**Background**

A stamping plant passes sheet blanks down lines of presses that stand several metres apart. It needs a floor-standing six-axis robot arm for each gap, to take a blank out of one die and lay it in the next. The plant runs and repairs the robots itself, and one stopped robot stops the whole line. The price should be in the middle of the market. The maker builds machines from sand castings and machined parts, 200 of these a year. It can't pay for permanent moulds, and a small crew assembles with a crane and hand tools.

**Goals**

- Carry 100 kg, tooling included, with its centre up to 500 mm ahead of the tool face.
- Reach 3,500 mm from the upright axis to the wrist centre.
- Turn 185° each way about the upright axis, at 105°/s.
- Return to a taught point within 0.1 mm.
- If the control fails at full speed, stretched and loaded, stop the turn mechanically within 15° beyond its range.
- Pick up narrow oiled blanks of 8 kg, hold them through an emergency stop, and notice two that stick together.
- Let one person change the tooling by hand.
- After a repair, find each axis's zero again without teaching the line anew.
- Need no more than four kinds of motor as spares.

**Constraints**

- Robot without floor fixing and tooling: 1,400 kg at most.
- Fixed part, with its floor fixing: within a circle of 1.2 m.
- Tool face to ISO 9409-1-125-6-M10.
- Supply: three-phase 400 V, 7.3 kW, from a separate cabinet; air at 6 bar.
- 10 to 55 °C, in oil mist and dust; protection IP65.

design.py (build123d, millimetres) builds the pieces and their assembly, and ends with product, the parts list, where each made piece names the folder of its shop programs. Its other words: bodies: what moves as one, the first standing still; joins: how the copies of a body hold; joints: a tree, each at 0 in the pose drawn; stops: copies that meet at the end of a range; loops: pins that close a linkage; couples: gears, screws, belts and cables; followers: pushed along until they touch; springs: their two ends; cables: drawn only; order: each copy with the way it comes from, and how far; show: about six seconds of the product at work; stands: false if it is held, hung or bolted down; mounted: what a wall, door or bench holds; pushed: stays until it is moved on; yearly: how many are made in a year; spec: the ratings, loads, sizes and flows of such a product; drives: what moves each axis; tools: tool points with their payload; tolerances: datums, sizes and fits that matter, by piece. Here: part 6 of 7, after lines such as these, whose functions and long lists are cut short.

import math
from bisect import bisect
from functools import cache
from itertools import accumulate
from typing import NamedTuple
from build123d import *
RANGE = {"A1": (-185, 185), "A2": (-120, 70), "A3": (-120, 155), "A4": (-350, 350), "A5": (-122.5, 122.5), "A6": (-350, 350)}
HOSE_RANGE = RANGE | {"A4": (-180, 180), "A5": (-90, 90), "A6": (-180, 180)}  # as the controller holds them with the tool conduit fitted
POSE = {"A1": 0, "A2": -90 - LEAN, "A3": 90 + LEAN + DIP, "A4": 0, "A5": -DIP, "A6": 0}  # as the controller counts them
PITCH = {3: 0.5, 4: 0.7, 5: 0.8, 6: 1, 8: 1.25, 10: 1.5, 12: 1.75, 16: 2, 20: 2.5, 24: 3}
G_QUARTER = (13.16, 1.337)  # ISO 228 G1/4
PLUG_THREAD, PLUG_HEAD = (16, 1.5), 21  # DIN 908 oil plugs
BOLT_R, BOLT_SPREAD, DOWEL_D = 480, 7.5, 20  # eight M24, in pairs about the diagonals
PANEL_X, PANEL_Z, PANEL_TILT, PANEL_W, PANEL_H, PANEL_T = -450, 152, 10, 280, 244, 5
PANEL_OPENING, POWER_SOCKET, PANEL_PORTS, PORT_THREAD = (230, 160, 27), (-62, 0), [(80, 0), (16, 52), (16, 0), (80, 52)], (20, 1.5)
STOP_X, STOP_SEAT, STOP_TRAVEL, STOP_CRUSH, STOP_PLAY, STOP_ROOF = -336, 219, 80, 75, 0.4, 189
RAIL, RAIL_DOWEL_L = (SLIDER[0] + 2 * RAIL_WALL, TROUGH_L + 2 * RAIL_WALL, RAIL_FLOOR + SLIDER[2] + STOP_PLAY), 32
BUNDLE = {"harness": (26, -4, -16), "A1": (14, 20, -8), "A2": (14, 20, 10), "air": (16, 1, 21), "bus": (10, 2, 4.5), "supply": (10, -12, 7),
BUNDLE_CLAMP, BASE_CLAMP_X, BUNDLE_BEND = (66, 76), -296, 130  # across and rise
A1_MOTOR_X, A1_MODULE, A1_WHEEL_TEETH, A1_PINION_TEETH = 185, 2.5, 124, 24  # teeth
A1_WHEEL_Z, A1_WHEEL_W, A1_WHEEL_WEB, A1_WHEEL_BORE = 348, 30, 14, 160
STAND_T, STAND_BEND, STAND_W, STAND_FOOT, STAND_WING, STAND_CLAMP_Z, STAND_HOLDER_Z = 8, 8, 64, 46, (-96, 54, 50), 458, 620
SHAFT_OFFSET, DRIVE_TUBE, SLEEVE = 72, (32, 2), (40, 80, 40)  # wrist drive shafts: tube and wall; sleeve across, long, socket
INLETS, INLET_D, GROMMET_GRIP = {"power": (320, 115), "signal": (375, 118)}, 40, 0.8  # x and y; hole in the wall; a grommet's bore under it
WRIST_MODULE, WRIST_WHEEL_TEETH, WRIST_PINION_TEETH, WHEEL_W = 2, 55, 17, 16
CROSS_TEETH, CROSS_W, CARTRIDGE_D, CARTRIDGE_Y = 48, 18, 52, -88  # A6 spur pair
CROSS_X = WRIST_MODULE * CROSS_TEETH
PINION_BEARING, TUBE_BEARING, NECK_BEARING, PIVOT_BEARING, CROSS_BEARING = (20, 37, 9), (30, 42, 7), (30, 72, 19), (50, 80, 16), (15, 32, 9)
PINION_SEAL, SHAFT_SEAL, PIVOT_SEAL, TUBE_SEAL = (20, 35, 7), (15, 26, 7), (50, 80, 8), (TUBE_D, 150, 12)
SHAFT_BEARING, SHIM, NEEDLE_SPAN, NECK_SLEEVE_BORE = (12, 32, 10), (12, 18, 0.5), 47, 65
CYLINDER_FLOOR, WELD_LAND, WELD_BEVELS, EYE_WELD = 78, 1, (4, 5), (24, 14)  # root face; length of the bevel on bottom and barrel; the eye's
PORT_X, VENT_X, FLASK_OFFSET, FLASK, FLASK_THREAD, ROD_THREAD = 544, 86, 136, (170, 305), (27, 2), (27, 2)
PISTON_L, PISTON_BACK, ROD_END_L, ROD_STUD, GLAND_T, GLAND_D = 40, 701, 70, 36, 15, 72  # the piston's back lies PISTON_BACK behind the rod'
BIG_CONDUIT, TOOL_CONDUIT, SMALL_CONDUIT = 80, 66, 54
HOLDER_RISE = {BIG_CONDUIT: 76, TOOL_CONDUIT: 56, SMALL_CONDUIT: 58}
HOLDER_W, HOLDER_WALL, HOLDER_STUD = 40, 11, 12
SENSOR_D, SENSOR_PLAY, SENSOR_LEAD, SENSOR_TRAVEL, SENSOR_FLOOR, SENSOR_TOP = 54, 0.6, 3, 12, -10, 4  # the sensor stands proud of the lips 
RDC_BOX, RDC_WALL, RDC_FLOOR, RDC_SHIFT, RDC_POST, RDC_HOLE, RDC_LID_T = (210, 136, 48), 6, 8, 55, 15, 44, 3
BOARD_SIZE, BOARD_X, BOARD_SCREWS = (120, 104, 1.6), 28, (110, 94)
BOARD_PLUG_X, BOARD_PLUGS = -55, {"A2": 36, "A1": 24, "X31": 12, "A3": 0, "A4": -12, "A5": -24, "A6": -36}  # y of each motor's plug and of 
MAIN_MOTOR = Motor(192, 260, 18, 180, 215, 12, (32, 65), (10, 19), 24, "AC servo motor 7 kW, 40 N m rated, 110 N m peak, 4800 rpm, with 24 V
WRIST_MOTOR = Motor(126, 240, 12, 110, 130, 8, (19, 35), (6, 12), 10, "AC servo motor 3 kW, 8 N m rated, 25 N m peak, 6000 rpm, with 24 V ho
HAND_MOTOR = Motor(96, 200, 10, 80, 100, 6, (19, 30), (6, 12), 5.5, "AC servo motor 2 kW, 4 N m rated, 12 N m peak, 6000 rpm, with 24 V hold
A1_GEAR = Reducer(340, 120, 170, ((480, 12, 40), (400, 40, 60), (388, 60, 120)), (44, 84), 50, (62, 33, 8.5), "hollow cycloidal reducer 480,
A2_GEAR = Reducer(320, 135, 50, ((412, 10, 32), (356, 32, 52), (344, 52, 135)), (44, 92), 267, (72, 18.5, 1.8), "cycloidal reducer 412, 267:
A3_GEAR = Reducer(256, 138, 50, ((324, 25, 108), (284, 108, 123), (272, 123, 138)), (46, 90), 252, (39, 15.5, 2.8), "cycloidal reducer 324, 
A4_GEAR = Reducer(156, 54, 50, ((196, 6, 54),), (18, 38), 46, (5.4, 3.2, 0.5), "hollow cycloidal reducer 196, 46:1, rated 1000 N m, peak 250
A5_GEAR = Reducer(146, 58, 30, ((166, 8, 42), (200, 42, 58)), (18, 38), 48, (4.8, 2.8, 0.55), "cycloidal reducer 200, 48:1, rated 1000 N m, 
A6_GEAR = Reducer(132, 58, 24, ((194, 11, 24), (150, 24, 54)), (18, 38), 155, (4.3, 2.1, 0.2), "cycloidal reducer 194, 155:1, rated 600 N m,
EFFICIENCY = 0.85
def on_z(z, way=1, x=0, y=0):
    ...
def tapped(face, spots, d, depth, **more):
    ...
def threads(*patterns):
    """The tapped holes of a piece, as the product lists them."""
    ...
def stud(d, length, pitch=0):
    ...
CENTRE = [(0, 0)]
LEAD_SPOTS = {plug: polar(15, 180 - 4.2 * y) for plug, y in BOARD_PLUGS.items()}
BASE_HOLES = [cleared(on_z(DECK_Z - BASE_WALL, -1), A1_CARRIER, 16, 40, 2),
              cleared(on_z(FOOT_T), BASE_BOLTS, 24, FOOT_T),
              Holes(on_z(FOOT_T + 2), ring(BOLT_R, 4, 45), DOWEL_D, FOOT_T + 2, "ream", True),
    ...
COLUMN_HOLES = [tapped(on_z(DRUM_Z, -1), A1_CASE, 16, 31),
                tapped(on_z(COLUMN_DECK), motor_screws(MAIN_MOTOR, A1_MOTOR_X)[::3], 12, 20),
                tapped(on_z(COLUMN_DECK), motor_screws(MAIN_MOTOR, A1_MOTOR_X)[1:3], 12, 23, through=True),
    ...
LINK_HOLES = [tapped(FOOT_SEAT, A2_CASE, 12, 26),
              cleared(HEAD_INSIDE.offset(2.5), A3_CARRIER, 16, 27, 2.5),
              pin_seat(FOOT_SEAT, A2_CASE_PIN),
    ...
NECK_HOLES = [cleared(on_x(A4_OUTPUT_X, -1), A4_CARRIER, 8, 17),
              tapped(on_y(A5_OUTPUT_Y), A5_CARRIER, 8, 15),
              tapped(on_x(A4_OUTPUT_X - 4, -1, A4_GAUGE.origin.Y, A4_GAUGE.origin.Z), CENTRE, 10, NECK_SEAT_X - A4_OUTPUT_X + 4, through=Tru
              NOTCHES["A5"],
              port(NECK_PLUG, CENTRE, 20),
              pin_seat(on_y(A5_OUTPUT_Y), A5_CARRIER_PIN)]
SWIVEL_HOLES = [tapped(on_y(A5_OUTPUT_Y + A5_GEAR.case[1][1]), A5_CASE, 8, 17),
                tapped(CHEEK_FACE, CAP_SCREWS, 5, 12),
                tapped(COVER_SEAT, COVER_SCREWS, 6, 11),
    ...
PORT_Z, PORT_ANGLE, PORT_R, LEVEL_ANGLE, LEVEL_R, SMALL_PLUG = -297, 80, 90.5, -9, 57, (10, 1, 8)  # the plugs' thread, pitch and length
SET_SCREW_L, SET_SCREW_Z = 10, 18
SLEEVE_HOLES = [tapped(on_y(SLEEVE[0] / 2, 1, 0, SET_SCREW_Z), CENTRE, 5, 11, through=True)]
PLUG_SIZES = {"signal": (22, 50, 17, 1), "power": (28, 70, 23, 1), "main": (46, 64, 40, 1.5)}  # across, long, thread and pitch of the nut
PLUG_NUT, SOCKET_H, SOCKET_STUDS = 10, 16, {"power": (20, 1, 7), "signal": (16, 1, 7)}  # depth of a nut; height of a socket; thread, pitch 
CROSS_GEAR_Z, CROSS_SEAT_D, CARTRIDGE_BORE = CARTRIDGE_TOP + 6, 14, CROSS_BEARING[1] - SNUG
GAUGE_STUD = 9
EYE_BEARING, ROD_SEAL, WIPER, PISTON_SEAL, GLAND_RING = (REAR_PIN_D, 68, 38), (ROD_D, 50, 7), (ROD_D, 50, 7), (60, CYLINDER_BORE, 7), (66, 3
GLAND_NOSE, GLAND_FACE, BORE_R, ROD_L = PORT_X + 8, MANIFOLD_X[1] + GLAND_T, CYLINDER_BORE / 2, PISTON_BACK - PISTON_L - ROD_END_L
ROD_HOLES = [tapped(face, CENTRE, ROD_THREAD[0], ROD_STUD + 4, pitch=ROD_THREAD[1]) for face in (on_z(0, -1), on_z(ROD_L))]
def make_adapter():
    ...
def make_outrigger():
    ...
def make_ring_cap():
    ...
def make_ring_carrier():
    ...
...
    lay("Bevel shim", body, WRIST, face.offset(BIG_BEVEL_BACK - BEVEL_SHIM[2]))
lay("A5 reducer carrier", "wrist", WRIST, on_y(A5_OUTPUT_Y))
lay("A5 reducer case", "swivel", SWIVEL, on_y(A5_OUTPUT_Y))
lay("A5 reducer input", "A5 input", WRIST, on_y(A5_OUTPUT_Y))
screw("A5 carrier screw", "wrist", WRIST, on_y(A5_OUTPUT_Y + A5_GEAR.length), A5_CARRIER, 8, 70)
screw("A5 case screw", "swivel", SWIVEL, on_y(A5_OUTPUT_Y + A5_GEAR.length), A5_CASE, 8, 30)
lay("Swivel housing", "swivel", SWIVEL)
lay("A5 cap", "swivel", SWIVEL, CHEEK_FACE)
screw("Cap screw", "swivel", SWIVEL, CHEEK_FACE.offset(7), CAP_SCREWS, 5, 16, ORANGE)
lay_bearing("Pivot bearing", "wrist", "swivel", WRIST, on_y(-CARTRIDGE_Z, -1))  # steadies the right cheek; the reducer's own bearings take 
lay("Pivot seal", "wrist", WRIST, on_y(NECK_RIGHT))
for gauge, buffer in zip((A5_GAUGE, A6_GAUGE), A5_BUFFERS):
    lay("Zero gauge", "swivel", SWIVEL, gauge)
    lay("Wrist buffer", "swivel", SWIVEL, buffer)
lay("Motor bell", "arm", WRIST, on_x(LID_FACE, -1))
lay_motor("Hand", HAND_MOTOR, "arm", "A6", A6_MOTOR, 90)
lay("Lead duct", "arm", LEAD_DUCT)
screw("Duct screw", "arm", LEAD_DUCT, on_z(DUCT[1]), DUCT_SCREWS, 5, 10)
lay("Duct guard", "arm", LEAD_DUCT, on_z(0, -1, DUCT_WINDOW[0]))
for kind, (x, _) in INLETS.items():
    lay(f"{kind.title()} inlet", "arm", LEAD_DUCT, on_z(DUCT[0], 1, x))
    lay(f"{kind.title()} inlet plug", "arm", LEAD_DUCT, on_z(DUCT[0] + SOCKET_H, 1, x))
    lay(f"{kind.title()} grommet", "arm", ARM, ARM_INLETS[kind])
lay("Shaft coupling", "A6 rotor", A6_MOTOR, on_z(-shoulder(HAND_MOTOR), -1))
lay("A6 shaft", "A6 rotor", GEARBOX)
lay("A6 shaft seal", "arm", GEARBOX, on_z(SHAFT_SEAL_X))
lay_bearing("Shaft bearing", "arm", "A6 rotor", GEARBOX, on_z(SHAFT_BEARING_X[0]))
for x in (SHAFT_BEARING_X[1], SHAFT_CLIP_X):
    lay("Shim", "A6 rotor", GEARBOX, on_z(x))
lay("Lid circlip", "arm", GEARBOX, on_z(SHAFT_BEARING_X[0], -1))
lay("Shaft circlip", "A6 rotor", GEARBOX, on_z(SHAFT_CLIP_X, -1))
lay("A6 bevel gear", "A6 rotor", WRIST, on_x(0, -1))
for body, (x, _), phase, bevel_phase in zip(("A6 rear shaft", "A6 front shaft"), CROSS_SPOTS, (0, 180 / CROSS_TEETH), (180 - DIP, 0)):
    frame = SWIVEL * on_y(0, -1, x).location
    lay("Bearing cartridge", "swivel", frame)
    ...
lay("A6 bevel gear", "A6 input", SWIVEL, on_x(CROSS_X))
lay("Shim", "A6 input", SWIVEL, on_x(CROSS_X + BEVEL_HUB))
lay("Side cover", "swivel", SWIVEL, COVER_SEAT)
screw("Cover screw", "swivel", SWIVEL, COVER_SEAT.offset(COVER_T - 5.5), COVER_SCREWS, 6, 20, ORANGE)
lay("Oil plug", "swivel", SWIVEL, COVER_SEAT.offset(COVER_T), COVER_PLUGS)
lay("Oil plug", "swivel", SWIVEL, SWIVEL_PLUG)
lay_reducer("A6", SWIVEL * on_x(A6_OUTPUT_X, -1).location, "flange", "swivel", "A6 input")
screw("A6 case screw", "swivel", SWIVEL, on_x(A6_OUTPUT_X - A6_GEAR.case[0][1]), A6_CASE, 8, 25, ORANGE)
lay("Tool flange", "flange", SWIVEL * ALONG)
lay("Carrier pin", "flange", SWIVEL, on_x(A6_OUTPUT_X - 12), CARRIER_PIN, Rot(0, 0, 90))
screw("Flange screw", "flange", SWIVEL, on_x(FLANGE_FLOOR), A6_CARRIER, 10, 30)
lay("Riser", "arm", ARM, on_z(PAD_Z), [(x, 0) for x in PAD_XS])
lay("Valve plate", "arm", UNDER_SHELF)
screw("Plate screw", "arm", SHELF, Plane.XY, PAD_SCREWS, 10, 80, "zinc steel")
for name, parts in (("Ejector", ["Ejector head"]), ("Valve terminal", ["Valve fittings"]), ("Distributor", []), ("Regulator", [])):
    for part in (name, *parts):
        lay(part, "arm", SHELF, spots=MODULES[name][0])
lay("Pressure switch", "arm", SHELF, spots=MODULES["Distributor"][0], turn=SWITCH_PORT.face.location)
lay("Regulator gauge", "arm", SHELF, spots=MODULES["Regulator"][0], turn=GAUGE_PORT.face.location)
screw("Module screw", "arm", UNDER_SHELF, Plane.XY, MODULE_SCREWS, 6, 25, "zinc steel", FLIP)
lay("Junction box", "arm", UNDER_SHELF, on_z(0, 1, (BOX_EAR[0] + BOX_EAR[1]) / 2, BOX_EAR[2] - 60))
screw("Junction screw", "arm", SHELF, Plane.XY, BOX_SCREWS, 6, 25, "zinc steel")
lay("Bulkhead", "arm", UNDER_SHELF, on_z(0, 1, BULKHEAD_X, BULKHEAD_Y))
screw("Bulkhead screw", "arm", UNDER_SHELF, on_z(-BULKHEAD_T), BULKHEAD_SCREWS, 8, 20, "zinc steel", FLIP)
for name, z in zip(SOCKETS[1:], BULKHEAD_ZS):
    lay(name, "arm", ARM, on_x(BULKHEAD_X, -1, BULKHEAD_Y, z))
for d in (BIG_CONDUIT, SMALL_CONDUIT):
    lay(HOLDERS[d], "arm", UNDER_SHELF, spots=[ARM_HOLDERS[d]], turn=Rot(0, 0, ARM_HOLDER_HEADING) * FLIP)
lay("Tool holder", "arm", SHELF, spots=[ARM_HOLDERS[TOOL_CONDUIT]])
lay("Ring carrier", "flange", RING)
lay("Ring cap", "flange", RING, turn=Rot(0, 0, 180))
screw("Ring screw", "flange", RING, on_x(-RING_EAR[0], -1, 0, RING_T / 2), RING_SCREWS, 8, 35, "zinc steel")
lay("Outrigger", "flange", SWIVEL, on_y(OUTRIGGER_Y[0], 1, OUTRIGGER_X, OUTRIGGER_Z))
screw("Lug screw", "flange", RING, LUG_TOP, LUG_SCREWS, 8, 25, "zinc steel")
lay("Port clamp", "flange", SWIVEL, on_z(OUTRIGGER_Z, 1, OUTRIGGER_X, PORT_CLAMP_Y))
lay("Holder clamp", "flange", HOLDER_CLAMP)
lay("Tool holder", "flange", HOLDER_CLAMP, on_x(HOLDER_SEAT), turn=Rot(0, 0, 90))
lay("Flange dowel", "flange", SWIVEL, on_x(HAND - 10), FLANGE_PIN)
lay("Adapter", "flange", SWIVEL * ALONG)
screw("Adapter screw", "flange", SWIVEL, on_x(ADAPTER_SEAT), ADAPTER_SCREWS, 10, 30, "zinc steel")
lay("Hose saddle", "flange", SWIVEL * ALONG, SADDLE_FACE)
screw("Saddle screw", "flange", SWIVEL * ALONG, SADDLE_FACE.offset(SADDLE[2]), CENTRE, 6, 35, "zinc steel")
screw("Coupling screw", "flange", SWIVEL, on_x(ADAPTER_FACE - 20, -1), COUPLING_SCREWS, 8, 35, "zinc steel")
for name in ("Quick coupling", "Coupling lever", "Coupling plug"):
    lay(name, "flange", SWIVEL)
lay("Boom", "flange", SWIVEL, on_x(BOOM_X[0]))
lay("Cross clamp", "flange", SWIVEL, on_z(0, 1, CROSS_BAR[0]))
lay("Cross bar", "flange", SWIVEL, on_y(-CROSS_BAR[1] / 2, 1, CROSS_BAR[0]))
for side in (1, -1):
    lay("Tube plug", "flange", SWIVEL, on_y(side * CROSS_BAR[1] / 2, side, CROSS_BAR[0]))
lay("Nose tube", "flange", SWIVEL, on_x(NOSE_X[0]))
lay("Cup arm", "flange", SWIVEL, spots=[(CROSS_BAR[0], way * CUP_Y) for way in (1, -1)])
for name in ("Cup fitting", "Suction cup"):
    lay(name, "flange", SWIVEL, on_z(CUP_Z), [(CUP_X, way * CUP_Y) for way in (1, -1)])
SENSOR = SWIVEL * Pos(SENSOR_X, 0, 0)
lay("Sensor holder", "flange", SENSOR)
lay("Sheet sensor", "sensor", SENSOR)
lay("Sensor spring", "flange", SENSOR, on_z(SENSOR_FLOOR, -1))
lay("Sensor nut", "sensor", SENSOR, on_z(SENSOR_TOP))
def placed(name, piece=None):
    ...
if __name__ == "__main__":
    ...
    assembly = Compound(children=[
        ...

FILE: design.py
        *placed("Junction screw"),  # Junction screw
        *placed("Bulkhead", make_bulkhead()),  # Bulkhead
        *placed("Bulkhead screw"),  # Bulkhead screw
        *placed("Tool holder", make_holder(TOOL_CONDUIT)),  # Tool holder
        *placed("Ring carrier", make_ring_carrier()),  # Ring carrier
        *placed("Ring cap", make_ring_cap()),  # Ring cap
        *placed("Ring screw"),  # Ring screw
        *placed("Outrigger", make_outrigger()),  # Outrigger
        *placed("Lug screw"),  # Lug screw
        *placed("Port clamp", make_port_clamp()),  # Port clamp
        *placed("Holder clamp", make_holder_clamp()),  # Holder clamp
        *placed("Flange dowel", make_dowel(10, 20)),  # Flange dowel
        *placed("Adapter", make_adapter()),  # Adapter
        *placed("Adapter screw"),  # Adapter screw
        *placed("Hose saddle", make_hose_saddle()),  # Hose saddle
        *placed("Saddle screw"),  # Saddle screw
        *placed("Coupling screw"),  # Coupling screw
        *placed("Quick coupling", make_quick_coupling()),  # Quick coupling
        *placed("Coupling lever", make_coupling_lever()),  # Coupling lever
        *placed("Coupling plug", make_coupling_plug()),  # Coupling plug
        *placed("Boom", make_boom()),  # Boom
        *placed("Cross clamp", make_cross_clamp()),  # Cross clamp
        *placed("Cross bar", make_cross_bar()),  # Cross bar
        *placed("Tube plug", make_tube_plug()),  # Tube plug
        *placed("Nose tube", make_nose_tube()),  # Nose tube
        *placed("Cup arm", make_cup_arm()),  # Cup arm
        *placed("Cup fitting", make_cup_fitting()),  # Cup fitting
        *placed("Suction cup", make_suction_cup()),  # Suction cup
        *placed("Sensor holder", make_sensor_holder()),  # Sensor holder
        *placed("Sheet sensor", make_sheet_sensor()),  # Sheet sensor
        *placed("Sensor spring", make_sensor_spring()),  # Sensor spring
        *placed("Sensor nut", make_lock_nut()),  # Sensor nut
    ])

# ================================================================ the product
def copies(*names):
    """A name without a number stands for all of its copies."""
    return [copy for name in names for copy in ([f"{name}-{k + 1}" for k in range(len(PLACES[name]))] if name in PLACES else [name])]


def place_of(copy):
    name, number = copy.rsplit("-", 1)
    return PLACES[name][int(number) - 1][1]


def at(frame, *point):
    return [round(v, 4) for v in (frame * Pos(*point)).position]


def way(frame, *direction):
    return [round(v, 6) for v in ((frame * Pos(*direction)).position - frame.position).normalized()]


# ---------------------------------------------------------------- pieces
IRON, CAST_ALUMINIUM, ALUMINIUM, SHEET_ALUMINIUM = "ductile iron", "aluminium A356", "aluminium 6061-T6", "aluminium 5052-H32"
STEEL, TOUGH_STEEL, GEAR_STEEL, SHAFT_STEEL = "mild steel S235", "alloy steel 42CrMo4", "case-hardening steel 16MnCr5", "hardened shaft steel"
MADE = {
    (IRON, BLACK): ["Base frame"],
    (IRON, ORANGE): ["Rotating column", "Link arm", "Wrist housing", "Wrist neck", "Swivel housing"],
    (CAST_ALUMINIUM, ORANGE): ["Arm", "Side cover"],
    (ALUMINIUM, ORANGE): ["A5 cap"],
    (ALUMINIUM, BLACK): ["Resolver box", "Valve plate", "Riser"],
    (ALUMINIUM, "aluminium"): ["Motor bell", "Lead duct", "Adapter", "Ring carrier", "Ring cap", "Outrigger", "Boom", "Cross bar", "Nose tube"],
    (SHEET_ALUMINIUM, BLACK): ["Connector panel", "Resolver box lid"],
    (STEEL, BLACK): ["Foundation plate", "Conduit bracket", "Bulkhead", "Lock plate", "Cable tube", "Cable stand"],
    (STEEL, "steel"): ["Neck sleeve", "Eye spacer"],
    ("structural steel S355", BLACK): ["Cylinder eye", "Cylinder bottom", "Cylinder barrel", "Manifold", "Stop rail", "Stop cover"],
    (IRON, "steel"): ["Gland", "Wrist lid"],
    (TOUGH_STEEL, "steel"): ["A5 tube", "Cross shaft", "Cross spacer", "Bearing cartridge", "Tool flange", "Rear pin", "Rod pin", "Piston"],
    (TOUGH_STEEL, "blackened steel"): ["Stop slider", "Drive sleeve"],
    (SHAFT_STEEL, "steel"): ["A6 shaft"],
    (SHAFT_STEEL, "chrome"): ["Piston rod"],
    ("free-cutting steel 11SMnPb30", "blackened steel"): ["Zero gauge"],
    (GEAR_STEEL, "steel"): ["A4 pinion shaft", "A5 pinion shaft", "A4 wheel", "A5 wheel"],
    ("stainless steel 304", "stainless steel"): ["Sensor spring", "Cartridge shim"],
    ("FR4", "green"): ["Resolver board"],
}
PIECES = {name: {"folder": name.lower().replace(" ", "_"), "material": material, "finish": finish} for (material, finish), names in MADE.items() for name in names}
PIECES |= {name: {"bought": f"ISO4762 M{size}x{length}", "finish": finish} for name, (size, length, finish) in SCREWS.items()}


def buy(name, what, material, finish, grams, *thread_lists):
    PIECES[name] = {"bought": what, "material": material, "finish": finish, "grams": round(grams, 1)} | ({"threads": sum(thread_lists, [])} if any(thread_lists) else {})


def male(d, pitch, z0, z1):
    return [{"male": True, "d": d, "pitch": pitch, "from": [0, 0, z0], "to": [0, 0, z1]}]


for name, planned in {"Zero gauge": stud(10, GAUGE_STUD), "Piston": male(*ROD_THREAD, PISTON_L, PISTON_L + ROD_STUD),
                      "Piston rod": threads(*ROD_HOLES), "Drive sleeve": threads(*SLEEVE_HOLES), "Rotating column": threads(*COLUMN_HOLES), "Link arm": threads(*LINK_HOLES),
                      "Base frame": threads(*BASE_HOLES), "Wrist neck": threads(*NECK_HOLES), "Swivel housing": threads(*SWIVEL_HOLES)}.items():
    PIECES[name]["threads"] = planned
for name, m in (("Main", MAIN_MOTOR), ("Wrist", WRIST_MOTOR), ("Hand", HAND_MOTOR)):
    for part, material, finish, share in (("stator", "aluminium", BLACK, 0.63), ("rotor", "steel", "steel", 0.28), ("brake", "steel", "blackened steel", 0.08), ("resolver", "steel", "copper", 0.01)):
        buy(f"{name} motor {part}", m.name, material, finish, 1000 * m.kg * share)
    PIECES[f"{name} motor stator"]["threads"] = [{"male": True, "d": d, "pitch": pitch, "from": list(face.origin), "to": list(face.offset(-PLUG_NUT - 2).origin)}
                                                 for side in (1, -1) for face, (*_, d, pitch) in [(receptacle(m, side), PLUG_SIZES[plug_kind(m, side)])]]
for axis, g in zip(RANGE, (A1_GEAR, A2_GEAR, A3_GEAR, A4_GEAR, A5_GEAR, A6_GEAR)):
    buy(f"{axis} reducer carrier", g.name, "hardened steel", ORANGE if axis == "A5" else "steel", 1000 * g.kg[0], threads(CARRIER_HOLES[g]))
    buy(f"{axis} reducer case", g.name, "hardened steel", "blackened steel" if axis == "A3" else ORANGE, 1000 * g.kg[1], threads(CASE_HOLES[g], *CASE_PORTS.get(g, [])))
    buy(f"{axis} reducer input", g.name, "hardened steel", "steel", 1000 * g.kg[2], threads(A1_INPUT_HOLES) if axis == "A1" else [])
for name, number, (d, outside, width), grams in (("Pinion", 6904, PINION_BEARING, 37), ("Tube", 6806, TUBE_BEARING, 25), ("Neck", 6306, NECK_BEARING, 350), ("Pivot", 6010, PIVOT_BEARING, 260), ("Cross", 6002, CROSS_BEARING, 30),
                                                 ("Shaft", "6201-2RS", SHAFT_BEARING, 37)):
    for part in ("outer", "inner"):
        buy(f"{name} bearing {part} ring", f"deep-groove ball bearing {number}, {d} x {outside} x {width}", "bearing steel", "steel", grams / 2)
for part in ("outer", "inner"):
    buy(f"Eye bearing {part} ring", "sealed and greased double-row cylindrical roller bearing NNF 5008, 40 x 68 x 38, 116 kN static", "bearing steel", "steel", 270)
for name, (d, outside, width), grams in (("Tube seal", TUBE_SEAL, 90), ("Pinion seal", PINION_SEAL, 10), ("A6 shaft seal", SHAFT_SEAL, 6), ("Pivot seal", PIVOT_SEAL, 40)):
    buy(name, f"rotary shaft seal {d} x {outside} x {width}, type A, FKM", "rubber FKM", "black rubber", grams)
for name, (d, outside, width) in (("Rod seal", ROD_SEAL), ("Piston seal", PISTON_SEAL)):
    buy(name, f"hydraulic rod seal {d} x {outside} x {width}, polyurethane u-cup, 400 bar", "polyurethane 93 shore a", "blue", 5)
for d, name in HOLDERS.items():
    buy(name, f"hinged conduit holder for corrugated conduit {d}, with stud M12", "PA6", "black plastic", 3 * d, stud(12, HOLDER_STUD))
for name, what in (("Foundation bolt", "ISO4017 M24x65"), ("Foundation washer", "ISO7089 M24"), ("Base dowel", f"ISO2338 {DOWEL_D}x50"),
                   ("Lid dowel", "ISO2338 6x20"), ("Flange dowel", "ISO2338 10x20"), ("Earth nut", "ISO4032 M8"), ("Set screw", f"ISO4026 M5x{SET_SCREW_L}"), ("Sensor nut", "ISO7040 M12")):
    PIECES[name] = {"bought": what, "finish": "zinc steel"}
PLUG, PORT = stud(PLUG_THREAD[0], 12, PLUG_THREAD[1]), stud(PORT_THREAD[0], 14, PORT_THREAD[1])
EJECTOR, TERMINAL = "compact vacuum ejector with suction and blow-off valves and vacuum switch, 24 V, 200 l/min", "valve terminal, 10 solenoid valves, 24 V, with fieldbus node and plugs in the outlets that are not used"
QUICK_COUPLING, CUP = "manual tooling quick coupling with clamp for boom 50, locking lever, 3 air ports and signal plug", "vacuum suction cup 110 mm, bell-shaped, nitrile, with tread for oiled sheet, G1/4 male, 625 N at 0.8 bar"
buy("Anchor", "resin anchor M20 with nut and washer", "steel", "zinc steel", 300)
buy("Rail dowel", f"hardened dowel pin ISO8734 {DOWEL_D}x{RAIL_DOWEL_L}, ground, oversize for a drive fit", "hardened steel", "steel", 77)
buy("Diamond pin", f"diamond locating pin DIN6321 C, {DOWEL_D} x 50, hardened and ground", "hardened steel", "steel", 95)
for name, size, grams in (("Lid diamond pin", "6 x 20", 4), ("Case pin", "6 x 20", 4), ("Carrier pin", "8 x 22", 8), ("Clocking pin", "10 x 28", 15)):
    buy(name, f"diamond locating pin {size}, hardened and ground", "hardened steel", "steel", grams)
for name, teeth, module, bore, grams in (("A1 wheel", A1_WHEEL_TEETH, A1_MODULE, A1_WHEEL_BORE, 8150), ("A1 pinion", A1_PINION_TEETH, A1_MODULE, MAIN_MOTOR.shaft[0], 700), ("Cross gear", CROSS_TEETH, WRIST_MODULE, CROSS_SEAT_D, 940)):
    buy(name, f"spur gear, module {module}, {teeth} teeth, case-hardened, flanks ground to DIN 3962 grade 5, bore {bore} ground", "hardened steel", "steel", grams)
buy("Drive tube", "carbon fibre drive-shaft tube 32 x 2, 130 GPa along the tube, ground, cut to length", "carbon fibre", "black plastic", 320)
JAW_COUPLING = "backlash-free plug-in jaw coupling 40, 26 N m rated, 52 N m peak, 12000 rpm"
buy("Motor hub", f"clamp hub with keyway, bore 19, for {JAW_COUPLING}", "aluminium", "aluminium", 80)
buy("Tube hub", f"bond-on hub for tube 32, for {JAW_COUPLING}", "aluminium", "aluminium", 85)
buy("Coupling spider", f"preloaded spider, 64 Shore D, for {JAW_COUPLING}", "polyurethane", "green plastic", 7)
buy("Lid circlip", "bore circlip DIN 472 32 x 1.2, groove 33.7 x 1.3", "spring steel", "blackened steel", 2.2)
buy("Eye circlip", "bore circlip DIN 472 68 x 2.5, groove 71 x 2.65", "spring steel", "blackened steel", 19)
buy("Shaft circlip", "shaft circlip DIN 471 12 x 1, groove 11.5 x 1.1", "spring steel", "blackened steel", 0.5)
buy("Shim", "shim ring 12 x 18 x 0.5, steel, DIN 988", "steel", "steel", 0.6)
buy("Bevel shim", "shim ring 28 x 40 x 0.5, steel, DIN 988", "steel", "steel", 2.5)
buy("Rod wiper", "rod wiper 40 x 50 x 7, NBR with a rubber-covered press-in rim", "rubber NBR", "black rubber", 9)
buy("Earth lug", "tubular crimp cable lug M8, 16 mm2", "copper, tinned", "tin", 9)
buy("Edge guard", "self-gripping rubber edge guard for a 5 mm edge, closed to a ring", "rubber", "black rubber", 30)
buy("Box gasket", "self-adhesive EPDM foam strip 3 x 3, closed to a ring", "EPDM foam", "black rubber", 1)
buy("Box grommet", "slit rubber grommet for a 44 mm hole and seven leads", "rubber", "black rubber", 12)
buy("Tube plug", "push-in rubber end plug for tube 40 x 3", "rubber", "black rubber", 6)
buy("Oil plug", "screw plug DIN908 M16x1.5, steel, hexagon socket 8", "mild steel S235", ORANGE, 22, PLUG)
buy("Small oil plug", "taper screw plug DIN906 M10x1, steel, hexagon socket 5", "mild steel S235", ORANGE, 4, stud(SMALL_PLUG[0], SMALL_PLUG[2], SMALL_PLUG[1]))

buy("Bundle clamp", "hinged cable clamp 66 with a slit rubber insert for eight leads, with stud M12", "PA6", "black plastic", 280, stud(12, HOLDER_STUD))
buy("Buffer", "cellular polyurethane stop buffer 46 x 32 on a steel plate with stud M10", "polyurethane", "white plastic", 70, stud(10, 15))
buy("Wrist buffer", "polyurethane stop buffer 20 x 5 on a steel plate with stud M6", "polyurethane", "black rubber", 7, stud(6, 9))
buy("Stop pad", "pre-crushed aluminium honeycomb crash absorber 80 x 100 x 47.6, 40 MPa crush strength, 75% stroke", "aluminium", "aluminium", 190)
buy("Key", "parallel key DIN6885 A 6 x 6 x 28", "steel C45", "steel", 8)
buy("Standoff", "brass board spacer M3 x 15 with stud", "brass", "brass", 3, stud(3, 6), threads(tapped(on_z(RDC_POST), CENTRE, 3, 7)))
buy("Duct guard", "self-gripping rubber edge guard for a 3 mm edge, closed to a ring", "rubber", "black rubber", 3)
buy("Gland O-ring", "ORING 66x3.5", "rubber NBR", "black rubber", 2)
buy("Guide ring", "slit piston guide ring 65 x 70 x 9.7, glass-filled POM", "POM", "grey plastic", 8)
buy("Port seal", "bonded seal M16, 16.7 x 24 x 1.5, nitrile, 400 bar", "steel", "zinc steel", 2.5)
buy("Flask seal", "bonded seal M27, 27.7 x 36 x 2, nitrile, 400 bar", "steel", "zinc steel", 6)
buy("Breather", "sintered bronze breather filter G1/4, 40 um", "bronze", "bronze", 20, stud(G_QUARTER[0], 8, G_QUARTER[1]))
buy("Needle bearing", "drawn cup needle bearing HK1512, 15 x 21 x 12", "bearing steel", "steel", 11)
buy("A5 bevel gear", "mitre gear, module 2.5, 24 teeth, case-hardened and lapped, bore 28 H6 ground", "hardened steel", "steel", 180)
buy("A6 bevel gear", "mitre gear, module 2, 19 teeth, case-hardened and lapped, bore 12 H6 ground", "hardened steel", "steel", 66)
buy("Shaft coupling", "backlash-free jaw coupling 40 with a clamp in each hub, bores 19 and 11, 17 N m", "aluminium", "aluminium", 130)
buy("Rod end", "rod end with sealed self-aligning roller bearing 35 and grease nipple, M27 x 2, 85 kN static", "steel", BLACK, 2050,
    [{"male": True, "d": ROD_THREAD[0], "pitch": ROD_THREAD[1], "from": [-ROD_END_L, 0, 0], "to": [-ROD_END_L - ROD_STUD, 0, 0]}])
buy("Accumulator", "diaphragm accumulator 3.5 l, 330 bar, nitrogen, M27 x 2", "steel", BLACK, 13500, stud(FLASK_THREAD[0], FLASK_THREAD[0], FLASK_THREAD[1]))
buy("Pressure gauge", "back-entry pressure gauge 63, 0 to 400 bar, M16 x 1.5", "stainless steel 304", "stainless steel", 210, PLUG)
buy("Bursting disc", "bursting-disc plug M16 x 1.5, 330 bar", "steel", "zinc steel", 40, PLUG)
buy("Filling valve", "test and filling coupling M16 x 1.5, 400 bar, with cap", "steel", "zinc steel", 90, PLUG)
buy("Motor connector", "heavy-duty modular connector size 48B, keyed, 690 V, 12 modules: 6 with 2 poles 70 A, 3 with 4 poles 40 A, 2 with 6 poles 16 A for the brakes, 1 blank", "aluminium", "grey paint", 1050)
INSERTS = {"main": "M40, keyed, 3 poles and earth 70 A, 4 poles for the brake", "power": "M23, keyed, 3 poles and earth 30 A, 4 poles for the brake", "signal": "M17, keyed, 12 poles, 3.6 A"}
NUTS = {kind: threads(tapped(on_z(-PLUG_NUT, -1), CENTRE, d, PLUG_NUT, pitch=pitch)) for kind, (*_, d, pitch) in PLUG_SIZES.items()}
for kind, form, grams in (("main", "angled motor", 480), ("power", "straight motor", 130), ("signal", "straight resolver", 45)):
    buy(PLUGS[kind], f"{form} plug {INSERTS[kind]}, with coupling nut", "brass", "nickel", grams, NUTS[kind])
for kind, grams in (("power", 170), ("signal", 90)):
    (d, pitch, length), (across, _, *thread) = SOCKET_STUDS[kind], PLUG_SIZES[kind]
    buy(f"{kind.title()} inlet", f"screw-in socket {INSERTS[kind]}, panel thread M{d} x {pitch}", "brass", "nickel", grams / 3, stud(d, length, pitch), male(*thread, SOCKET_H, SOCKET_H - PLUG_NUT - 2))
    buy(f"{kind.title()} inlet plug", f"straight plug {INSERTS[kind]}, with long coupling sleeve", "brass", "nickel", grams, NUTS[kind])
    buy(f"{kind.title()} grommet", f"slit rubber grommet for a {INLET_D} mm hole and a sleeve of {across}", "rubber", "black rubber", 8)
buy("Data connector", "circular connector M23, keyed, 12 poles, 8 A, panel thread M20 x 1.5", "brass", "nickel", 70, PORT)
buy("Bus connector", "circular fieldbus connector M12, D-coded, 4 poles, 4 A, panel thread M20 x 1.5", "brass", "nickel", 40, PORT)
buy("Supply connector", "circular supply connector 7/8 inch, keyed, 5 poles, 9 A, panel thread M20 x 1.5", "brass", "nickel", 60, PORT)
buy("Air coupling", "bulkhead air coupling M20 x 1.5 for hose 16, 10 bar", "brass", "nickel", 140, PORT)
buy("Ejector", EJECTOR, "aluminium", "#6d7278 plastic", 700, threads(module_holes("Ejector")))
buy("Ejector head", EJECTOR, "PA6", "white plastic", 200)
buy("Valve terminal", TERMINAL, "aluminium", "black plastic", 4200, threads(module_holes("Valve terminal")))
buy("Valve fittings", TERMINAL, "brass", "nickel", 500)
buy("Distributor", "air distributor block with push-in fittings and plugs in the outlets that are not used", "aluminium", "aluminium", 1500, threads(module_holes("Distributor"), SWITCH_PORT))
buy("Pressure switch", "electronic pressure switch, 24 V, G1/4", "PA6", "white plastic", 220, stud(G_QUARTER[0], 10, G_QUARTER[1]))
buy("Regulator", "pressure regulator G1/2, 0.5 to 10 bar", "aluminium", "black plastic", 550, threads(module_holes("Regulator"), GAUGE_PORT))
buy("Regulator gauge", "dial gauge 42 for air, 0 to 10 bar, G1/4", "steel", "nickel", 60, stud(G_QUARTER[0], 10, G_QUARTER[1]))
buy("Junction box", "fieldbus input and output module in a junction box, 24 V 4 A, IP65", "PC", "white plastic", 1400, threads(JUNCTION_HOLES))
buy("Quick coupling", QUICK_COUPLING, "aluminium", "aluminium", 2700, threads(COUPLING_HOLES))
buy("Coupling lever", QUICK_COUPLING, "steel", "blackened steel", 330)
buy("Coupling plug", QUICK_COUPLING, "PA6", "#b01818 plastic", 70)
buy("Holder clamp", "modular tooling clamp for tube 30, with M12 face", "aluminium", "aluminium", 240, threads(HOLDER_CLAMP_HOLE))
buy("Port clamp", "modular tooling clamp for tube 30, with a capped air coupling", "aluminium", "aluminium", 330)
buy("Cross clamp", "modular tooling cross clamp for tubes 50, 40 and 40", "aluminium", "aluminium", 1300)
buy("Cup arm", "modular tooling swivel arm with clamp for tube 40 and G1/4 vacuum port", "aluminium", "aluminium", 470, threads(CUP_THREAD))
buy("Cup fitting", CUP, "brass", "nickel", 25, male(*G_QUARTER, 0, 9.5))
buy("Suction cup", CUP, "nitrile rubber", "grey rubber", 60)
buy("Hose saddle", "screw-on saddle for two cable ties, 40 x 30", "aluminium", "aluminium", 75)
buy("Sensor holder", "modular tooling swivel clamp for tube 40 with sliding guide for sensor 54", "aluminium", "aluminium", 900)
buy("Sheet sensor", "double-sheet sensor 54 with stem M12, 24 V", "PA6", "#1672d8 plastic", 450, male(12, PITCH[12], STEM_TOP, 0))

# ---------------------------------------------------------------- joins
JOINS = [["Edge guard-1", "Cable tube-1", "press"], ["Box grommet-1", "Resolver box-1", "press"], ["Box gasket-1", "Resolver box-1", "glue"], ["Rod wiper-1", "Gland-1", "press"],
         ["Lid dowel-1", "Wrist housing-1", "press"], ["Lid diamond pin-1", "Wrist housing-1", "press"], ["Case pin-1", "Wrist housing-1", "press"], ["Carrier pin-1", "A6 reducer carrier-1", "press"],
         ["Neck sleeve-1", "Wrist neck-1", "press"], ["Lid circlip-1", "Wrist lid-1", "snap"], ["Shaft circlip-1", "A6 shaft-1", "snap"], ["Eye circlip-1", "Cylinder eye-1", "snap"],
         ["Base dowel-1", "Foundation plate-1", "press"], ["Diamond pin-1", "Foundation plate-1", "press"],
         ["Cable tube-1", "Base frame-1", "press"], ["Tube seal-1", "Rotating column-1", "press"], ["A1 pinion-1", "Main motor rotor-1", "press"],
         ["Cylinder eye-1", "Cylinder bottom-1", "weld"], ["Cylinder bottom-1", "Cylinder barrel-1", "weld"], ["Cylinder barrel-1", "Manifold-1", "weld"],
         ["Power grommet-1", "Arm-1", "press"], ["Signal grommet-1", "Arm-1", "press"], ["Duct guard-1", "Lead duct-1", "press"], ["Port clamp-1", "Outrigger-1", "clamp"],
         ["Piston seal-1", "Piston-1", "snap"], ["Rod seal-1", "Gland-1", "snap"], ["Guide ring-1", "Piston-1", "snap"], ["Ring cap-1", "Tool flange-1", "clamp"],
         ["A4 wheel-1", "A4 reducer input-1", "press"], ["A5 wheel-1", "A5 tube-1", "press"], ["A5 bevel gear-1", "A5 tube-1", "press"], ["A5 bevel gear-2", "A5 reducer input-1", "press"],
         ["A6 shaft seal-1", "Wrist lid-1", "press"], ["Pivot seal-1", "Wrist neck-1", "press"], ["Flange dowel-1", "Tool flange-1", "press"],
         ["A6 bevel gear-1", "A6 shaft-1", "press"], ["A6 bevel gear-4", "A6 reducer input-1", "press"], ["Shaft coupling-1", "A6 shaft-1", "clamp"], ["Shaft coupling-1", "Hand motor rotor-1", "clamp"],
         ["Ring carrier-1", "Tool flange-1", "clamp"], ["Holder clamp-1", "Outrigger-1", "clamp"], ["Quick coupling-1", "Boom-1", "clamp"], ["Sensor holder-1", "Nose tube-1", "clamp"],
         *(["Cross clamp-1", tube_copy, "clamp"] for tube_copy in ("Boom-1", "Cross bar-1", "Nose tube-1"))]
BEARING_SEATS = {"Tube bearing": [("Wrist lid-1", "A5 tube-1")], "Neck bearing": [("Wrist neck-1", "A5 tube-1")], "Pivot bearing": [("Wrist neck-1", "Bearing cartridge-1")],
                 "Shaft bearing": [("Wrist lid-1", "A6 shaft-1")],
                 "Pinion bearing": [(housing, f"{axis} pinion shaft-1") for axis in ("A4", "A5") for housing in ("Wrist housing-1", "Wrist lid-1")],
                 "Cross bearing": [(f"Bearing cartridge-{k}", f"Cross shaft-{k}") for k in (1, 1, 2, 2)]}
RING_SEATS = {f"{name} {part} ring-{k}": seat for name, seats in BEARING_SEATS.items() for k, pair in enumerate(seats, 1) for part, seat in zip(("outer", "inner"), pair)}
BONDED_RINGS = ["Pinion bearing inner ring-2", "Pinion bearing inner ring-4"]  # push fits, so that the lid slides on; an oil-proof retaining compound of medium strength keeps them from creeping
PUSHED_RINGS = ["Shaft bearing outer ring-1"]  # push fit; it stands still, between a shoulder and a circlip
JOINS += [[copy, seat, "glue" if copy in BONDED_RINGS else "press"] for copy, seat in RING_SEATS.items() if copy not in PUSHED_RINGS]
for k, axis in ((1, "A4"), (2, "A5")):
    JOINS += [[f"Tube plug-{k}", "Cross bar-1", "press"], [f"Pinion seal-{k}", "Wrist lid-1", "press"], [f"Key-{k}", f"{axis} pinion shaft-1", "press"],
              [f"Motor hub-{k}", f"Wrist motor rotor-{k}", "clamp"], *([f"Coupling spider-{k}", f"{hub} hub-{k}", "press"] for hub in ("Motor", "Tube")), [f"Tube hub-{k}", f"Drive tube-{k}", "glue"],
              [f"Drive sleeve-{k}", f"Drive tube-{k}", "glue"], [f"Drive sleeve-{k}", f"{axis} pinion shaft-1", "glue"], [f"Cup arm-{k}", "Cross bar-1", "clamp"], [f"Rail dowel-{k}", "Base frame-1", "press"],
              [f"Cross gear-{k}", f"Cross shaft-{k}", "press"], [f"A6 bevel gear-{k + 1}", f"Cross shaft-{k}", "press"], [f"Needle bearing-{k}", "A5 tube-1", "press"], [f"Stop pad-{k}", "Stop rail-1", "glue"]]
JOINS += [["Eye bearing outer ring-1", "Cylinder eye-1", "press"]]
JOINS += [[f"Clocking pin-{k}", seat, "press"] for k, seat in enumerate(("Link arm-1", "Link arm-1", "Arm-1", "Arm-1", "Arm-1", "Wrist neck-1"), 1)]

# ---------------------------------------------------------------- joints and drives
X, Y, Z = (1, 0, 0), (0, 1, 0), (0, 0, 1)


def hinge(name, on, frame, axis, moves=None):
    travel = {"range": [end - POSE[name] for end in HOSE_RANGE[name]]} if name in HOSE_RANGE else {}
    return {"name": name, "type": "hinge", "on": on, "moves": moves or name, "at": at(frame, 0, 0, 0), "axis": way(frame, *axis)} | travel


PISTON_X = BALANCER_L - PISTON_BACK
# The ranges are the controller's. A2, A3 and A5 have buffers beyond them, and A1 its drag stop.
# With the tool conduit fitted, A4 and A6 are held to half a turn each way, and A5 to 90 degrees, where the hose bracket clears neck and forearm.
# The large conduit slides in its holders, fed from its loop behind the column.
JOINTS = [hinge("A1", "base", BASE, Z, "column"), hinge("A2", "column", LINK, Y, "link"), hinge("A3", "link", ELBOW, Y, "arm"),
          hinge("A4", "arm", WRIST, X, "wrist"), hinge("A5", "wrist", WRIST, Y, "swivel"), hinge("A6", "swivel", SWIVEL, X, "flange"),
          hinge("A1 input", "column", BASE, Z), hinge("A1 rotor", "column", A1_MOTOR, Z), hinge("A2 rotor", "column", LINK, Y), hinge("A3 rotor", "arm", ELBOW, Y),
          hinge("A4 input", "arm", WRIST, X), hinge("A4 rotor", "arm", WRIST * Pos(0, 0, SHAFT_OFFSET), X),
          hinge("A5 input", "wrist", WRIST, Y), hinge("A5 tube", "arm", WRIST, X), hinge("A5 rotor", "arm", WRIST * Pos(0, 0, -SHAFT_OFFSET), X),
          hinge("A6 input", "swivel", SWIVEL, X), hinge("A6 front shaft", "swivel", SWIVEL * Pos(CROSS_X, 0, 0), Y), hinge("A6 rear shaft", "swivel", SWIVEL, Y), hinge("A6 rotor", "arm", WRIST, X),
          hinge("cylinder", "column", BALANCER, Y),
          {"name": "rod", "type": "slide", "on": "cylinder", "moves": "rod", "at": at(BALANCER, GLAND_NOSE, 0, 0), "axis": way(BALANCER, *X), "range": [CYLINDER_FLOOR - PISTON_X, GLAND_NOSE - PISTON_L - PISTON_X]},
          {"name": "A1 stop", "type": "slide", "on": "base", "moves": "A1 stop", "at": at(TROUGH, 0, 0, 0), "axis": way(BASE, *Y), "range": [-STOP_TRAVEL, STOP_TRAVEL]},
          {"name": "sensor", "type": "slide", "on": "flange", "moves": "sensor", "at": at(SENSOR, 0, 0, 0), "axis": way(SENSOR, *Z), "range": [0, SENSOR_TRAVEL]}]
STOPS = [{"joint": joint, "at": end, "between": pair} for joint, end, pair in (("A1 stop", -STOP_TRAVEL, ["Stop slider-1", "Stop pad-1"]), ("A1 stop", STOP_TRAVEL, ["Stop slider-1", "Stop pad-2"]),
                                                                               ("sensor", 0, ["Sensor nut-1", "Sensor holder-1"]), ("sensor", SENSOR_TRAVEL, ["Sheet sensor-1", "Sensor holder-1"]))]


def couple(follows, drive, ratio, first, second, unit=False):
    return {"follows": follows, "drive": drive, "ratio": ratio, "between": [first, second]} | ({"unit": True} if unit else {})


A1_SPUR, WRIST_SPUR = A1_WHEEL_TEETH / A1_PINION_TEETH, WRIST_WHEEL_TEETH / WRIST_PINION_TEETH
COUPLES = [couple("A1 input", "A1", -A1_GEAR.ratio, "A1 reducer input-1", "A1 reducer carrier-1", True), couple("A1 rotor", "A1 input", -A1_SPUR, "A1 pinion-1", "A1 wheel-1"),
           couple("A2 rotor", "A2", -A2_GEAR.ratio, "A2 reducer input-1", "A2 reducer case-1", True), couple("A3 rotor", "A3", -A3_GEAR.ratio, "A3 reducer input-1", "A3 reducer carrier-1", True),
           couple("A4 input", "A4", A4_GEAR.ratio, "A4 reducer input-1", "A4 reducer carrier-1", True), couple("A4 rotor", "A4 input", -WRIST_SPUR, "A4 pinion shaft-1", "A4 wheel-1"),
           couple("A5 input", "A5", -A5_GEAR.ratio, "A5 reducer input-1", "A5 reducer case-1", True), couple("A5 tube", "A5 input", 1, "A5 bevel gear-1", "A5 bevel gear-2"),
           couple("A5 rotor", "A5 tube", -WRIST_SPUR, "A5 pinion shaft-1", "A5 wheel-1"),
           couple("A6 input", "A6", A6_GEAR.ratio, "A6 reducer input-1", "A6 reducer carrier-1", True), couple("A6 front shaft", "A6 input", 1, "A6 bevel gear-3", "A6 bevel gear-4"),
           couple("A6 rear shaft", "A6 front shaft", -1, "Cross gear-1", "Cross gear-2"), couple("A6 rotor", "A6 rear shaft", -1, "A6 bevel gear-1", "A6 bevel gear-2")]
# axis, motor, its rated and peak torque, whole ratio, the reducer's rated and peak torque, degrees a second
DRIVE_TABLE = [("A1", "Main motor {}-1", 40, 110, A1_GEAR.ratio * A1_SPUR, 4900, 12250, 105), ("A2", "Main motor {}-2", 40, 110, A2_GEAR.ratio, 7000, 17500, 107), ("A3", "Main motor {}-3", 40, 110, A3_GEAR.ratio, 4900, 12250, 114),
               ("A4", "Wrist motor {}-1", 8, 25, A4_GEAR.ratio * WRIST_SPUR, 1000, 2500, 179), ("A5", "Wrist motor {}-2", 8, 25, A5_GEAR.ratio * WRIST_SPUR, 1000, 2500, 172), ("A6", "Hand motor {}-1", 4, 12, A6_GEAR.ratio, 600, 1500, 210)]
CARRIED_PAST = {"A5": "A4", "A6": "A5"}  # the wrist's shafts run through the joints before them; that of A6 runs through A4 as well
DRIVES = [{"joint": axis, "by": [motor.format("stator"), motor.format("rotor")], "rated": round(min(rated * ratio * EFFICIENCY, gear_rated)), "peak": round(min(peak * ratio * EFFICIENCY, gear_peak)), "speed": speed, "brake": True}
          | ({"with": CARRIED_PAST[axis]} if axis in CARRIED_PAST else {})
          for axis, motor, rated, peak, ratio, gear_rated, gear_peak, speed in DRIVE_TABLE]


# ---------------------------------------------------------------- order of assembly
def first(*names):
    return [{"put": copies(*names)}]


def put(names, travel, direction=Z):
    """Each copy comes along that direction of its own axes; copies that come the same way share a step."""
    steps = {}
    for copy in copies(*([names] if isinstance(names, str) else names)):
        steps.setdefault(tuple(way(place_of(copy), *direction)), []).append(copy)
    return [{"put": group, "from": list(side), "travel": travel} for side, group in steps.items()]


def drive_in(*names):
    return [step for name in names for step in put(name, SCREWS[name.split("-")[0]][1] + 5)]


def bond(k):
    return put(f"Earth lug-{k + 2}", 10) + drive_in(f"Bonding screw-{k}")


def plug_in(power, axis):
    return put([power, f"Resolver plug-{axis}"], 15)


def one_by_one(name, travel):
    return [step for copy in copies(name) for step in put(copy, travel)]


def bring(names, frame, direction, travel):
    return [{"put": copies(*([names] if isinstance(names, str) else names)), "from": way(frame, *direction), "travel": travel}]


def lower(names, *moves):
    """Into the column's well; the moves lead from the place outward, in the base's axes."""
    return [{"put": copies(names), "path": [[length * v for v in way(BASE, *direction)] for length, direction in moves]}]


def group(name, *steps):
    return [{"group": name, "steps": sum(steps, [])}]


def motor(name, k):
    return [f"{name} motor {part}-{k}" for part in ("stator", "rotor", "brake", "resolver")]


def reducer(axis):
    return [f"{axis} reducer {part}-1" for part in ("carrier", "case", "input")]


def bearing(name, k=1):
    return [f"{name} bearing {part} ring-{k}" for part in ("outer", "inner")]


def numbered(name, *numbers):
    return [f"{name}-{k}" for k in numbers]


BACK, RIGHT, DOWN = (-1, 0, 0), (0, -1, 0), (0, 0, -1)
ORDER = sum([
    # column, A1 and base frame
    group("A1 gear", first(*reducer("A1")), put("A1 wheel", 20), drive_in("A1 wheel screw"), put("Oil plug-2", 20)),
    group("frame", first("Base frame"), put("Cable tube", 50), put("Bundle clamp-1", 20), put("Stop rail", 80), put("Rail dowel", 90), put("Stop pad", 60), put("Stop slider", 60), put("Stop cover", 60),
          drive_in("Rail screw", "Stop screw"), put("Zero gauge-1", 15)),
    group("turret", first("Rotating column"), bring("@A1 gear", BASE, DOWN, 140), drive_in("A1 case screw"), bring("Tube seal", BASE, Z, 450), bring("@frame", BASE, DOWN, 230), drive_in("A1 carrier screw")),
    first("Foundation plate"), put("Anchor", 70), put(["Base dowel", "Diamond pin"], 30), bring("@turret", BASE, Z, 60), put("Foundation washer", 20), put("Foundation bolt", 70),
    group("panel", first("Connector panel"), put("Motor connector", 40), drive_in("Connector screw"), put("Earth lug-1", 10), drive_in("Earth screw"), put("Earth nut-1", 25),
          put("Earth lug-2", 20), put("Earth nut-2", 15), put([f"{name}-1" for name in SOCKETS], 40)),
    bring("@panel", PANEL, Z, 40), drive_in("Panel screw"), bond(1), bond(2), put("Edge guard", 20), put(["Oil plug-1", "Zero gauge-2"], 30),
    group("stand", first("Cable stand"), put(["Bundle clamp-2", "Large holder-3", "Small holder-3"], 20)),
    lower("@stand", (30, Z), (25, X), (400, Z)), lower("Stand screw", (100, Z), (5, X), (300, Z)),
    group("A1 motor", first(*motor("Main", 1)), put("A1 pinion", 70, DOWN)), bring("@A1 motor", BASE, Z, 480), drive_in("A1 motor screw"),
    lower("Main motor plug-1", (12, X), (20, RIGHT), (300, Z)), lower("Resolver plug-1", (12, X), (250, Z)),
    put("Resolver box", 20), drive_in("Box screw"), put("Box grommet", 50), put("Standoff", 50), put("Resolver board", 40), drive_in("Board screw"),
    put("Box gasket", 10), put("Resolver box lid", 20), drive_in("Box lid screw"), put("Conduit bracket", 60, RIGHT), drive_in("Bracket screw"),
    # link arm and A2
    group("link", first("Link arm"), put(numbered("Clocking pin", 1, 2), 20), bring(reducer("A2"), LINK, Y, 130), drive_in("A2 case screw"), bond(3), put([*numbered("Buffer", 1, 2), "Zero gauge-3", *numbered("Oil plug", 3, 4), *numbered("Large holder", 4, 5)], 20)),
    bring("@link", LINK, RIGHT, 120), drive_in("A2 carrier screw"), put(motor("Main", 2), 240), drive_in("A2 motor screw"), plug_in("Main motor plug-2", 2),
    # counterbalance
    group("piston", first("Piston rod"), put("Piston", 45, DOWN), put("Guide ring", 30, DOWN), put("Piston seal", 660)),
    group("gland", first("Gland"), put("Rod seal", 20), put("Rod wiper", 15), put("Gland O-ring", 30, DOWN)),
    group("counterbalance", first("Cylinder barrel"), put("Cylinder bottom", 20, DOWN), put("Cylinder eye", 20, BACK), put("Manifold", 30), put(bearing("Eye"), 60), put("Eye circlip", 20), put("Eye spacer", 20),
          bring("@piston", BALANCER, X, 500), bring("@gland", BALANCER, X, 270),
          drive_in("Gland screw"), put("Rod end", 40, X), put(["Flask seal", "Port seal"], 5), put("Accumulator", 35), put(["Pressure gauge", "Bursting disc", "Filling valve", "Breather"], 20)),
    [{"put": ["@counterbalance"], "turn": {"at": at(BALANCER, BALANCER_L, 0, 0), "axis": way(BALANCER, *Y), "angle": 9}, "path": [[110 * v for v in way(BALANCER, *BACK)], [400 * v for v in way(BALANCER, *RIGHT)]]}],
    put("Rear pin", 140), drive_in("Rear pin screw"), put("Rod pin", 140), put("Lock plate", 20), drive_in("Lock screw"), put([*numbered("Large holder", 1, 2), *numbered("Small holder", 1, 2)], 20),
    # wrist
    group("A6 shaft", first("A6 shaft"), put("A6 bevel gear-1", 20, DOWN)),
    group("shafts", first("A5 tube"), put(bearing("Neck"), 45), put("Bevel shim-1", 30, DOWN), put("A5 bevel gear-1", 30, DOWN), put("Needle bearing-2", 70, DOWN), put("Needle bearing-1", 20, DOWN), bring("@A6 shaft", WRIST, X, 400)),
    group("A5 gear", first(*reducer("A5")), put("Bevel shim-2", 30, DOWN), put("A5 bevel gear-2", 30, DOWN)),
    group("A6 gear", first(*reducer("A6")), put("Shim-3", 20, DOWN), put("A6 bevel gear-4", 20, DOWN)),
    *(group(f"cross shaft {k}", first(f"Cross shaft-{k}"), put(f"A6 bevel gear-{k + 1}", 20, DOWN)) for k in (1, 2)),
    *(group(f"cartridge {k}", first(f"Bearing cartridge-{k}"), put(bearing("Cross", 2 * k - 1), 20, DOWN), bring(f"@cross shaft {k}", SWIVEL, Y, 90), put(f"Cross spacer-{k}", 80),
            put(bearing("Cross", 2 * k), 40, DOWN), put(f"Cross gear-{k}", 40), put(f"Cartridge shim-{k}", 80, DOWN)) for k in (1, 2)),
    *(group(f"drive shaft {k}", first(f"Drive tube-{k}"), put([f"Tube hub-{k}", f"Drive sleeve-{k}"], 45, DOWN)) for k in (1, 2)),
    *(group(f"wrist motor {k}", first(*motor("Wrist", k)), put(f"Motor hub-{k}", 35), put(f"Coupling spider-{k}", 20)) for k in (1, 2)),
    group("duct", first("Lead duct"), put(["Duct guard", "Power inlet", "Signal inlet"], 15)),
    group("housing", first("Wrist housing"), put(bearing("Pinion", 1), 60, DOWN), put(bearing("Pinion", 3), 60, DOWN), put("Lid dowel", 20, DOWN), put("Lid diamond pin", 20), put("Case pin", 60), put("Small oil plug", 15),
          put("A4 pinion shaft", 60, DOWN), put("A5 pinion shaft", 60, DOWN)),
    group("lid", first("Wrist lid"), put(bearing("Pinion", 2), 15, DOWN), put(bearing("Pinion", 4), 15, DOWN), put(bearing("Tube"), 15), put(["Pinion seal", "A6 shaft seal"], 30, DOWN)),
    group("wrist", first("Wrist neck"), bring("@shafts", WRIST, BACK, 240), put("Neck sleeve", 350, DOWN), put(bearing("Pivot"), 30), put("Pivot seal", 15, DOWN), put(reducer("A4"), 170), one_by_one("A4 carrier screw", 45), put(["Oil plug-7", "Zero gauge-4"], 20),
          bring("@housing", WRIST, BACK, 160), put("A4 wheel", 110, DOWN), put("A5 wheel", 90, DOWN), bring("@lid", WRIST, BACK, 70), drive_in("Lid screw"),
          put("Shim-1", 45, DOWN), put(bearing("Shaft"), 45, DOWN), put("Lid circlip", 35), put("Shim-2", 35, DOWN), put("Shaft circlip", 35),
          put("Key", 10), put("Shaft coupling", 30, DOWN), put("Motor bell", 70), put(motor("Hand", 1), 40), drive_in("A6 motor screw"), bring("@duct", ARM, Y, 30), put("Duct screw", 45), plug_in("Motor plug-3", 6),
          put("Swivel housing", 260, X), put("Clocking pin-6", 90), bring("@A5 gear", WRIST, Y, 130), put("A5 carrier screw", 95), drive_in("A5 case screw"), put("A5 cap", 20), drive_in("Cap screw"),
          bring("@cartridge 1", SWIVEL, RIGHT, 120), bring("@cartridge 2", SWIVEL, RIGHT, 120), put("Cartridge screw", 45), put("Side cover", 20), drive_in("Cover screw"),
          bring("@A6 gear", SWIVEL, X, 70), drive_in("A6 case screw"), put("Carrier pin", 20), put("Tool flange", 20), drive_in("Flange screw"),
          put([*numbered("Oil plug", 8, 9, 10, 11), *numbered("Zero gauge", 5, 6)], 20), put("Wrist buffer", 12),
          bring("@drive shaft 1", WRIST, BACK, 300), bring("@drive shaft 2", WRIST, BACK, 300), put("Set screw", 10)),
    # arm and A3
    group("arm", first("Arm"), put(numbered("Clocking pin", 3, 4, 5), 20), bring(reducer("A3"), ARM, RIGHT, 280), drive_in("A3 case screw"), bond(4), put(motor("Main", 3), 80), drive_in("A3 motor screw"),
          put([*numbered("Buffer", 3, 4), *numbered("Oil plug", 5, 6)], 20), bring("@wrist", ARM, X, 1320), one_by_one("Wrist screw", 100),
          bring("@wrist motor 1", ARM, BACK, 60), bring("@wrist motor 2", ARM, BACK, 60), drive_in("A4 motor screw", "A5 motor screw"),
          plug_in("Main motor plug-3", 3), plug_in("Motor plug-1", 4), plug_in("Motor plug-2", 5), put(["Power inlet plug", "Signal inlet plug"], 50), put(["Power grommet", "Signal grommet"], 65)),
    bring("@arm", LINK, Y, 120), drive_in("A3 carrier screw"),

    # valve plate
    group("bulkhead", first("Bulkhead"), put([f"{name}-2" for name in SOCKETS[1:]], 40)),
    group("valves", first("Valve plate"), put(["Large holder-6", "Small holder-4", "Tool holder-1"], 20), *(put([f"Ejector-{k}", f"Ejector head-{k}"], 20) for k in (1, 2)),
          put(["Valve terminal", "Valve fittings"], 20), put(["Distributor", "Regulator"], 20), drive_in("Module screw"), put(["Pressure switch", "Regulator gauge"], 15), put("Junction box", 20, DOWN), drive_in("Junction screw"), bring("@bulkhead", ARM, DOWN, 20), drive_in("Bulkhead screw")),
    put("Riser", 20), bring("@valves", ARM, Z, 250), drive_in("Plate screw"),
    # tooling
    put("Ring carrier", 100, X), put("Ring cap", 100, X), drive_in("Ring screw"), put("Outrigger", 60), drive_in("Lug screw"), put("Port clamp", 240, Y),
    put("Holder clamp", 120, Y), put("Tool holder-2", 20), put("Flange dowel", 20),
    group("coupling", first("Quick coupling", "Coupling lever", "Coupling plug"), put("Adapter", 20, DOWN), drive_in("Coupling screw")), bring("@coupling", SWIVEL, X, 20), one_by_one("Adapter screw", 55),
    put("Hose saddle", 20), drive_in("Saddle screw"),
    put("Boom", 80), put("Cross clamp", 60, X), put("Nose tube", 60), put("Cross bar", 520), put("Cup arm-1", 110, Y), put("Cup arm-2", 110, RIGHT), put("Tube plug", 20),
    *(put([f"Cup fitting-{k}", f"Suction cup-{k}"], 15, DOWN) for k in (1, 2)), put("Sensor holder", 50, X), put("Sensor spring", 80), put("Sheet sensor", 120, DOWN), put("Sensor nut", 25)], [])


# ---------------------------------------------------------------- cables and hoses
FRAMES = {"base": BASE, "column": BASE, "link": LINK, "arm": ARM, "flange": SWIVEL}


def via(body, point, direction):
    return [body, at(FRAMES[body], *point), way(FRAMES[body], *direction)]


def on_copy(copy, point=(0, 0, 0), direction=Z):
    name, number = copy.rsplit("-", 1)
    body, frame = PLACES[name][int(number) - 1]
    return [body, at(frame, *point), way(frame, *direction)]


def held(d, k, along=0, sense=1, y=0, z=0):
    """A point in the eye of a conduit holder, or where a lead leaves the conduit there."""
    return on_copy(f"{HOLDERS[d]}-{k}", (along, y, HOLDER_RISE[d] + z), (sense, 0, 0))


def plugged(kind, k):
    """Where a lead enters the k-th plug of that kind."""
    return on_copy(f"{PLUGS[kind]}-{k}", *(((0, -MAIN_LEG[1], MAIN_LEG[0]), Y) if kind == "main" else ((0, 0, PLUG_SIZES[kind][1] - PLUG_NUT), DOWN)))


def from_panel(spot, behind):
    return ["base", at(PANEL, *spot, PANEL_T - behind), way(PANEL, *DOWN)]


def through_a1(lead):
    """Through the clamp in the base, down into a slack bend, up the tube and through the clamp on the column."""
    (_, x, y), clamp_z, dip, ends = BUNDLE[lead], STOP_ROOF - BUNDLE_CLAMP[1], 80, (-HOLDER_W / 2, HOLDER_W / 2)
    return [*(via("base", (BASE_CLAMP_X + end, y, clamp_z - x), X) for end in ends), via("base", (-BUNDLE_BEND, y, dip - x), X), via("base", (x, y, dip + BUNDLE_BEND), Z),
            *(via("column", (x, y, STAND_CLAMP_Z + end), Z) for end in ends)]


def mouth(d, x=0, y=0):
    """Where a lead enters the conduit on the cable stand."""
    return held(d, 3, -HOLDER_W / 2, 1, -y, x)


def from_board(plug):
    """From a plug on the resolver board through the floor of its box into the column."""
    x, y = LEAD_SPOTS[plug]
    return [["column", at(RDC, BOARD_X + BOARD_PLUG_X, BOARD_PLUGS[plug], RDC_FLOOR + RDC_POST + 11), way(RDC, *BACK)], *(["column", at(RDC, x - RDC_SHIFT, y, z), way(RDC, *DOWN)] for z in (RDC_FLOOR + 2, -40))]


def earth(k):
    """Where the wire leaves the k-th lug."""
    return on_copy(f"Earth lug-{k}", LUG_WIRE, X)


def cable(d, finish, *points):
    return {"d": d, "finish": finish, "through": list(points)}


def backward(points):
    return [[body, point, [-v for v in direction]] for body, point, direction in points[::-1]]
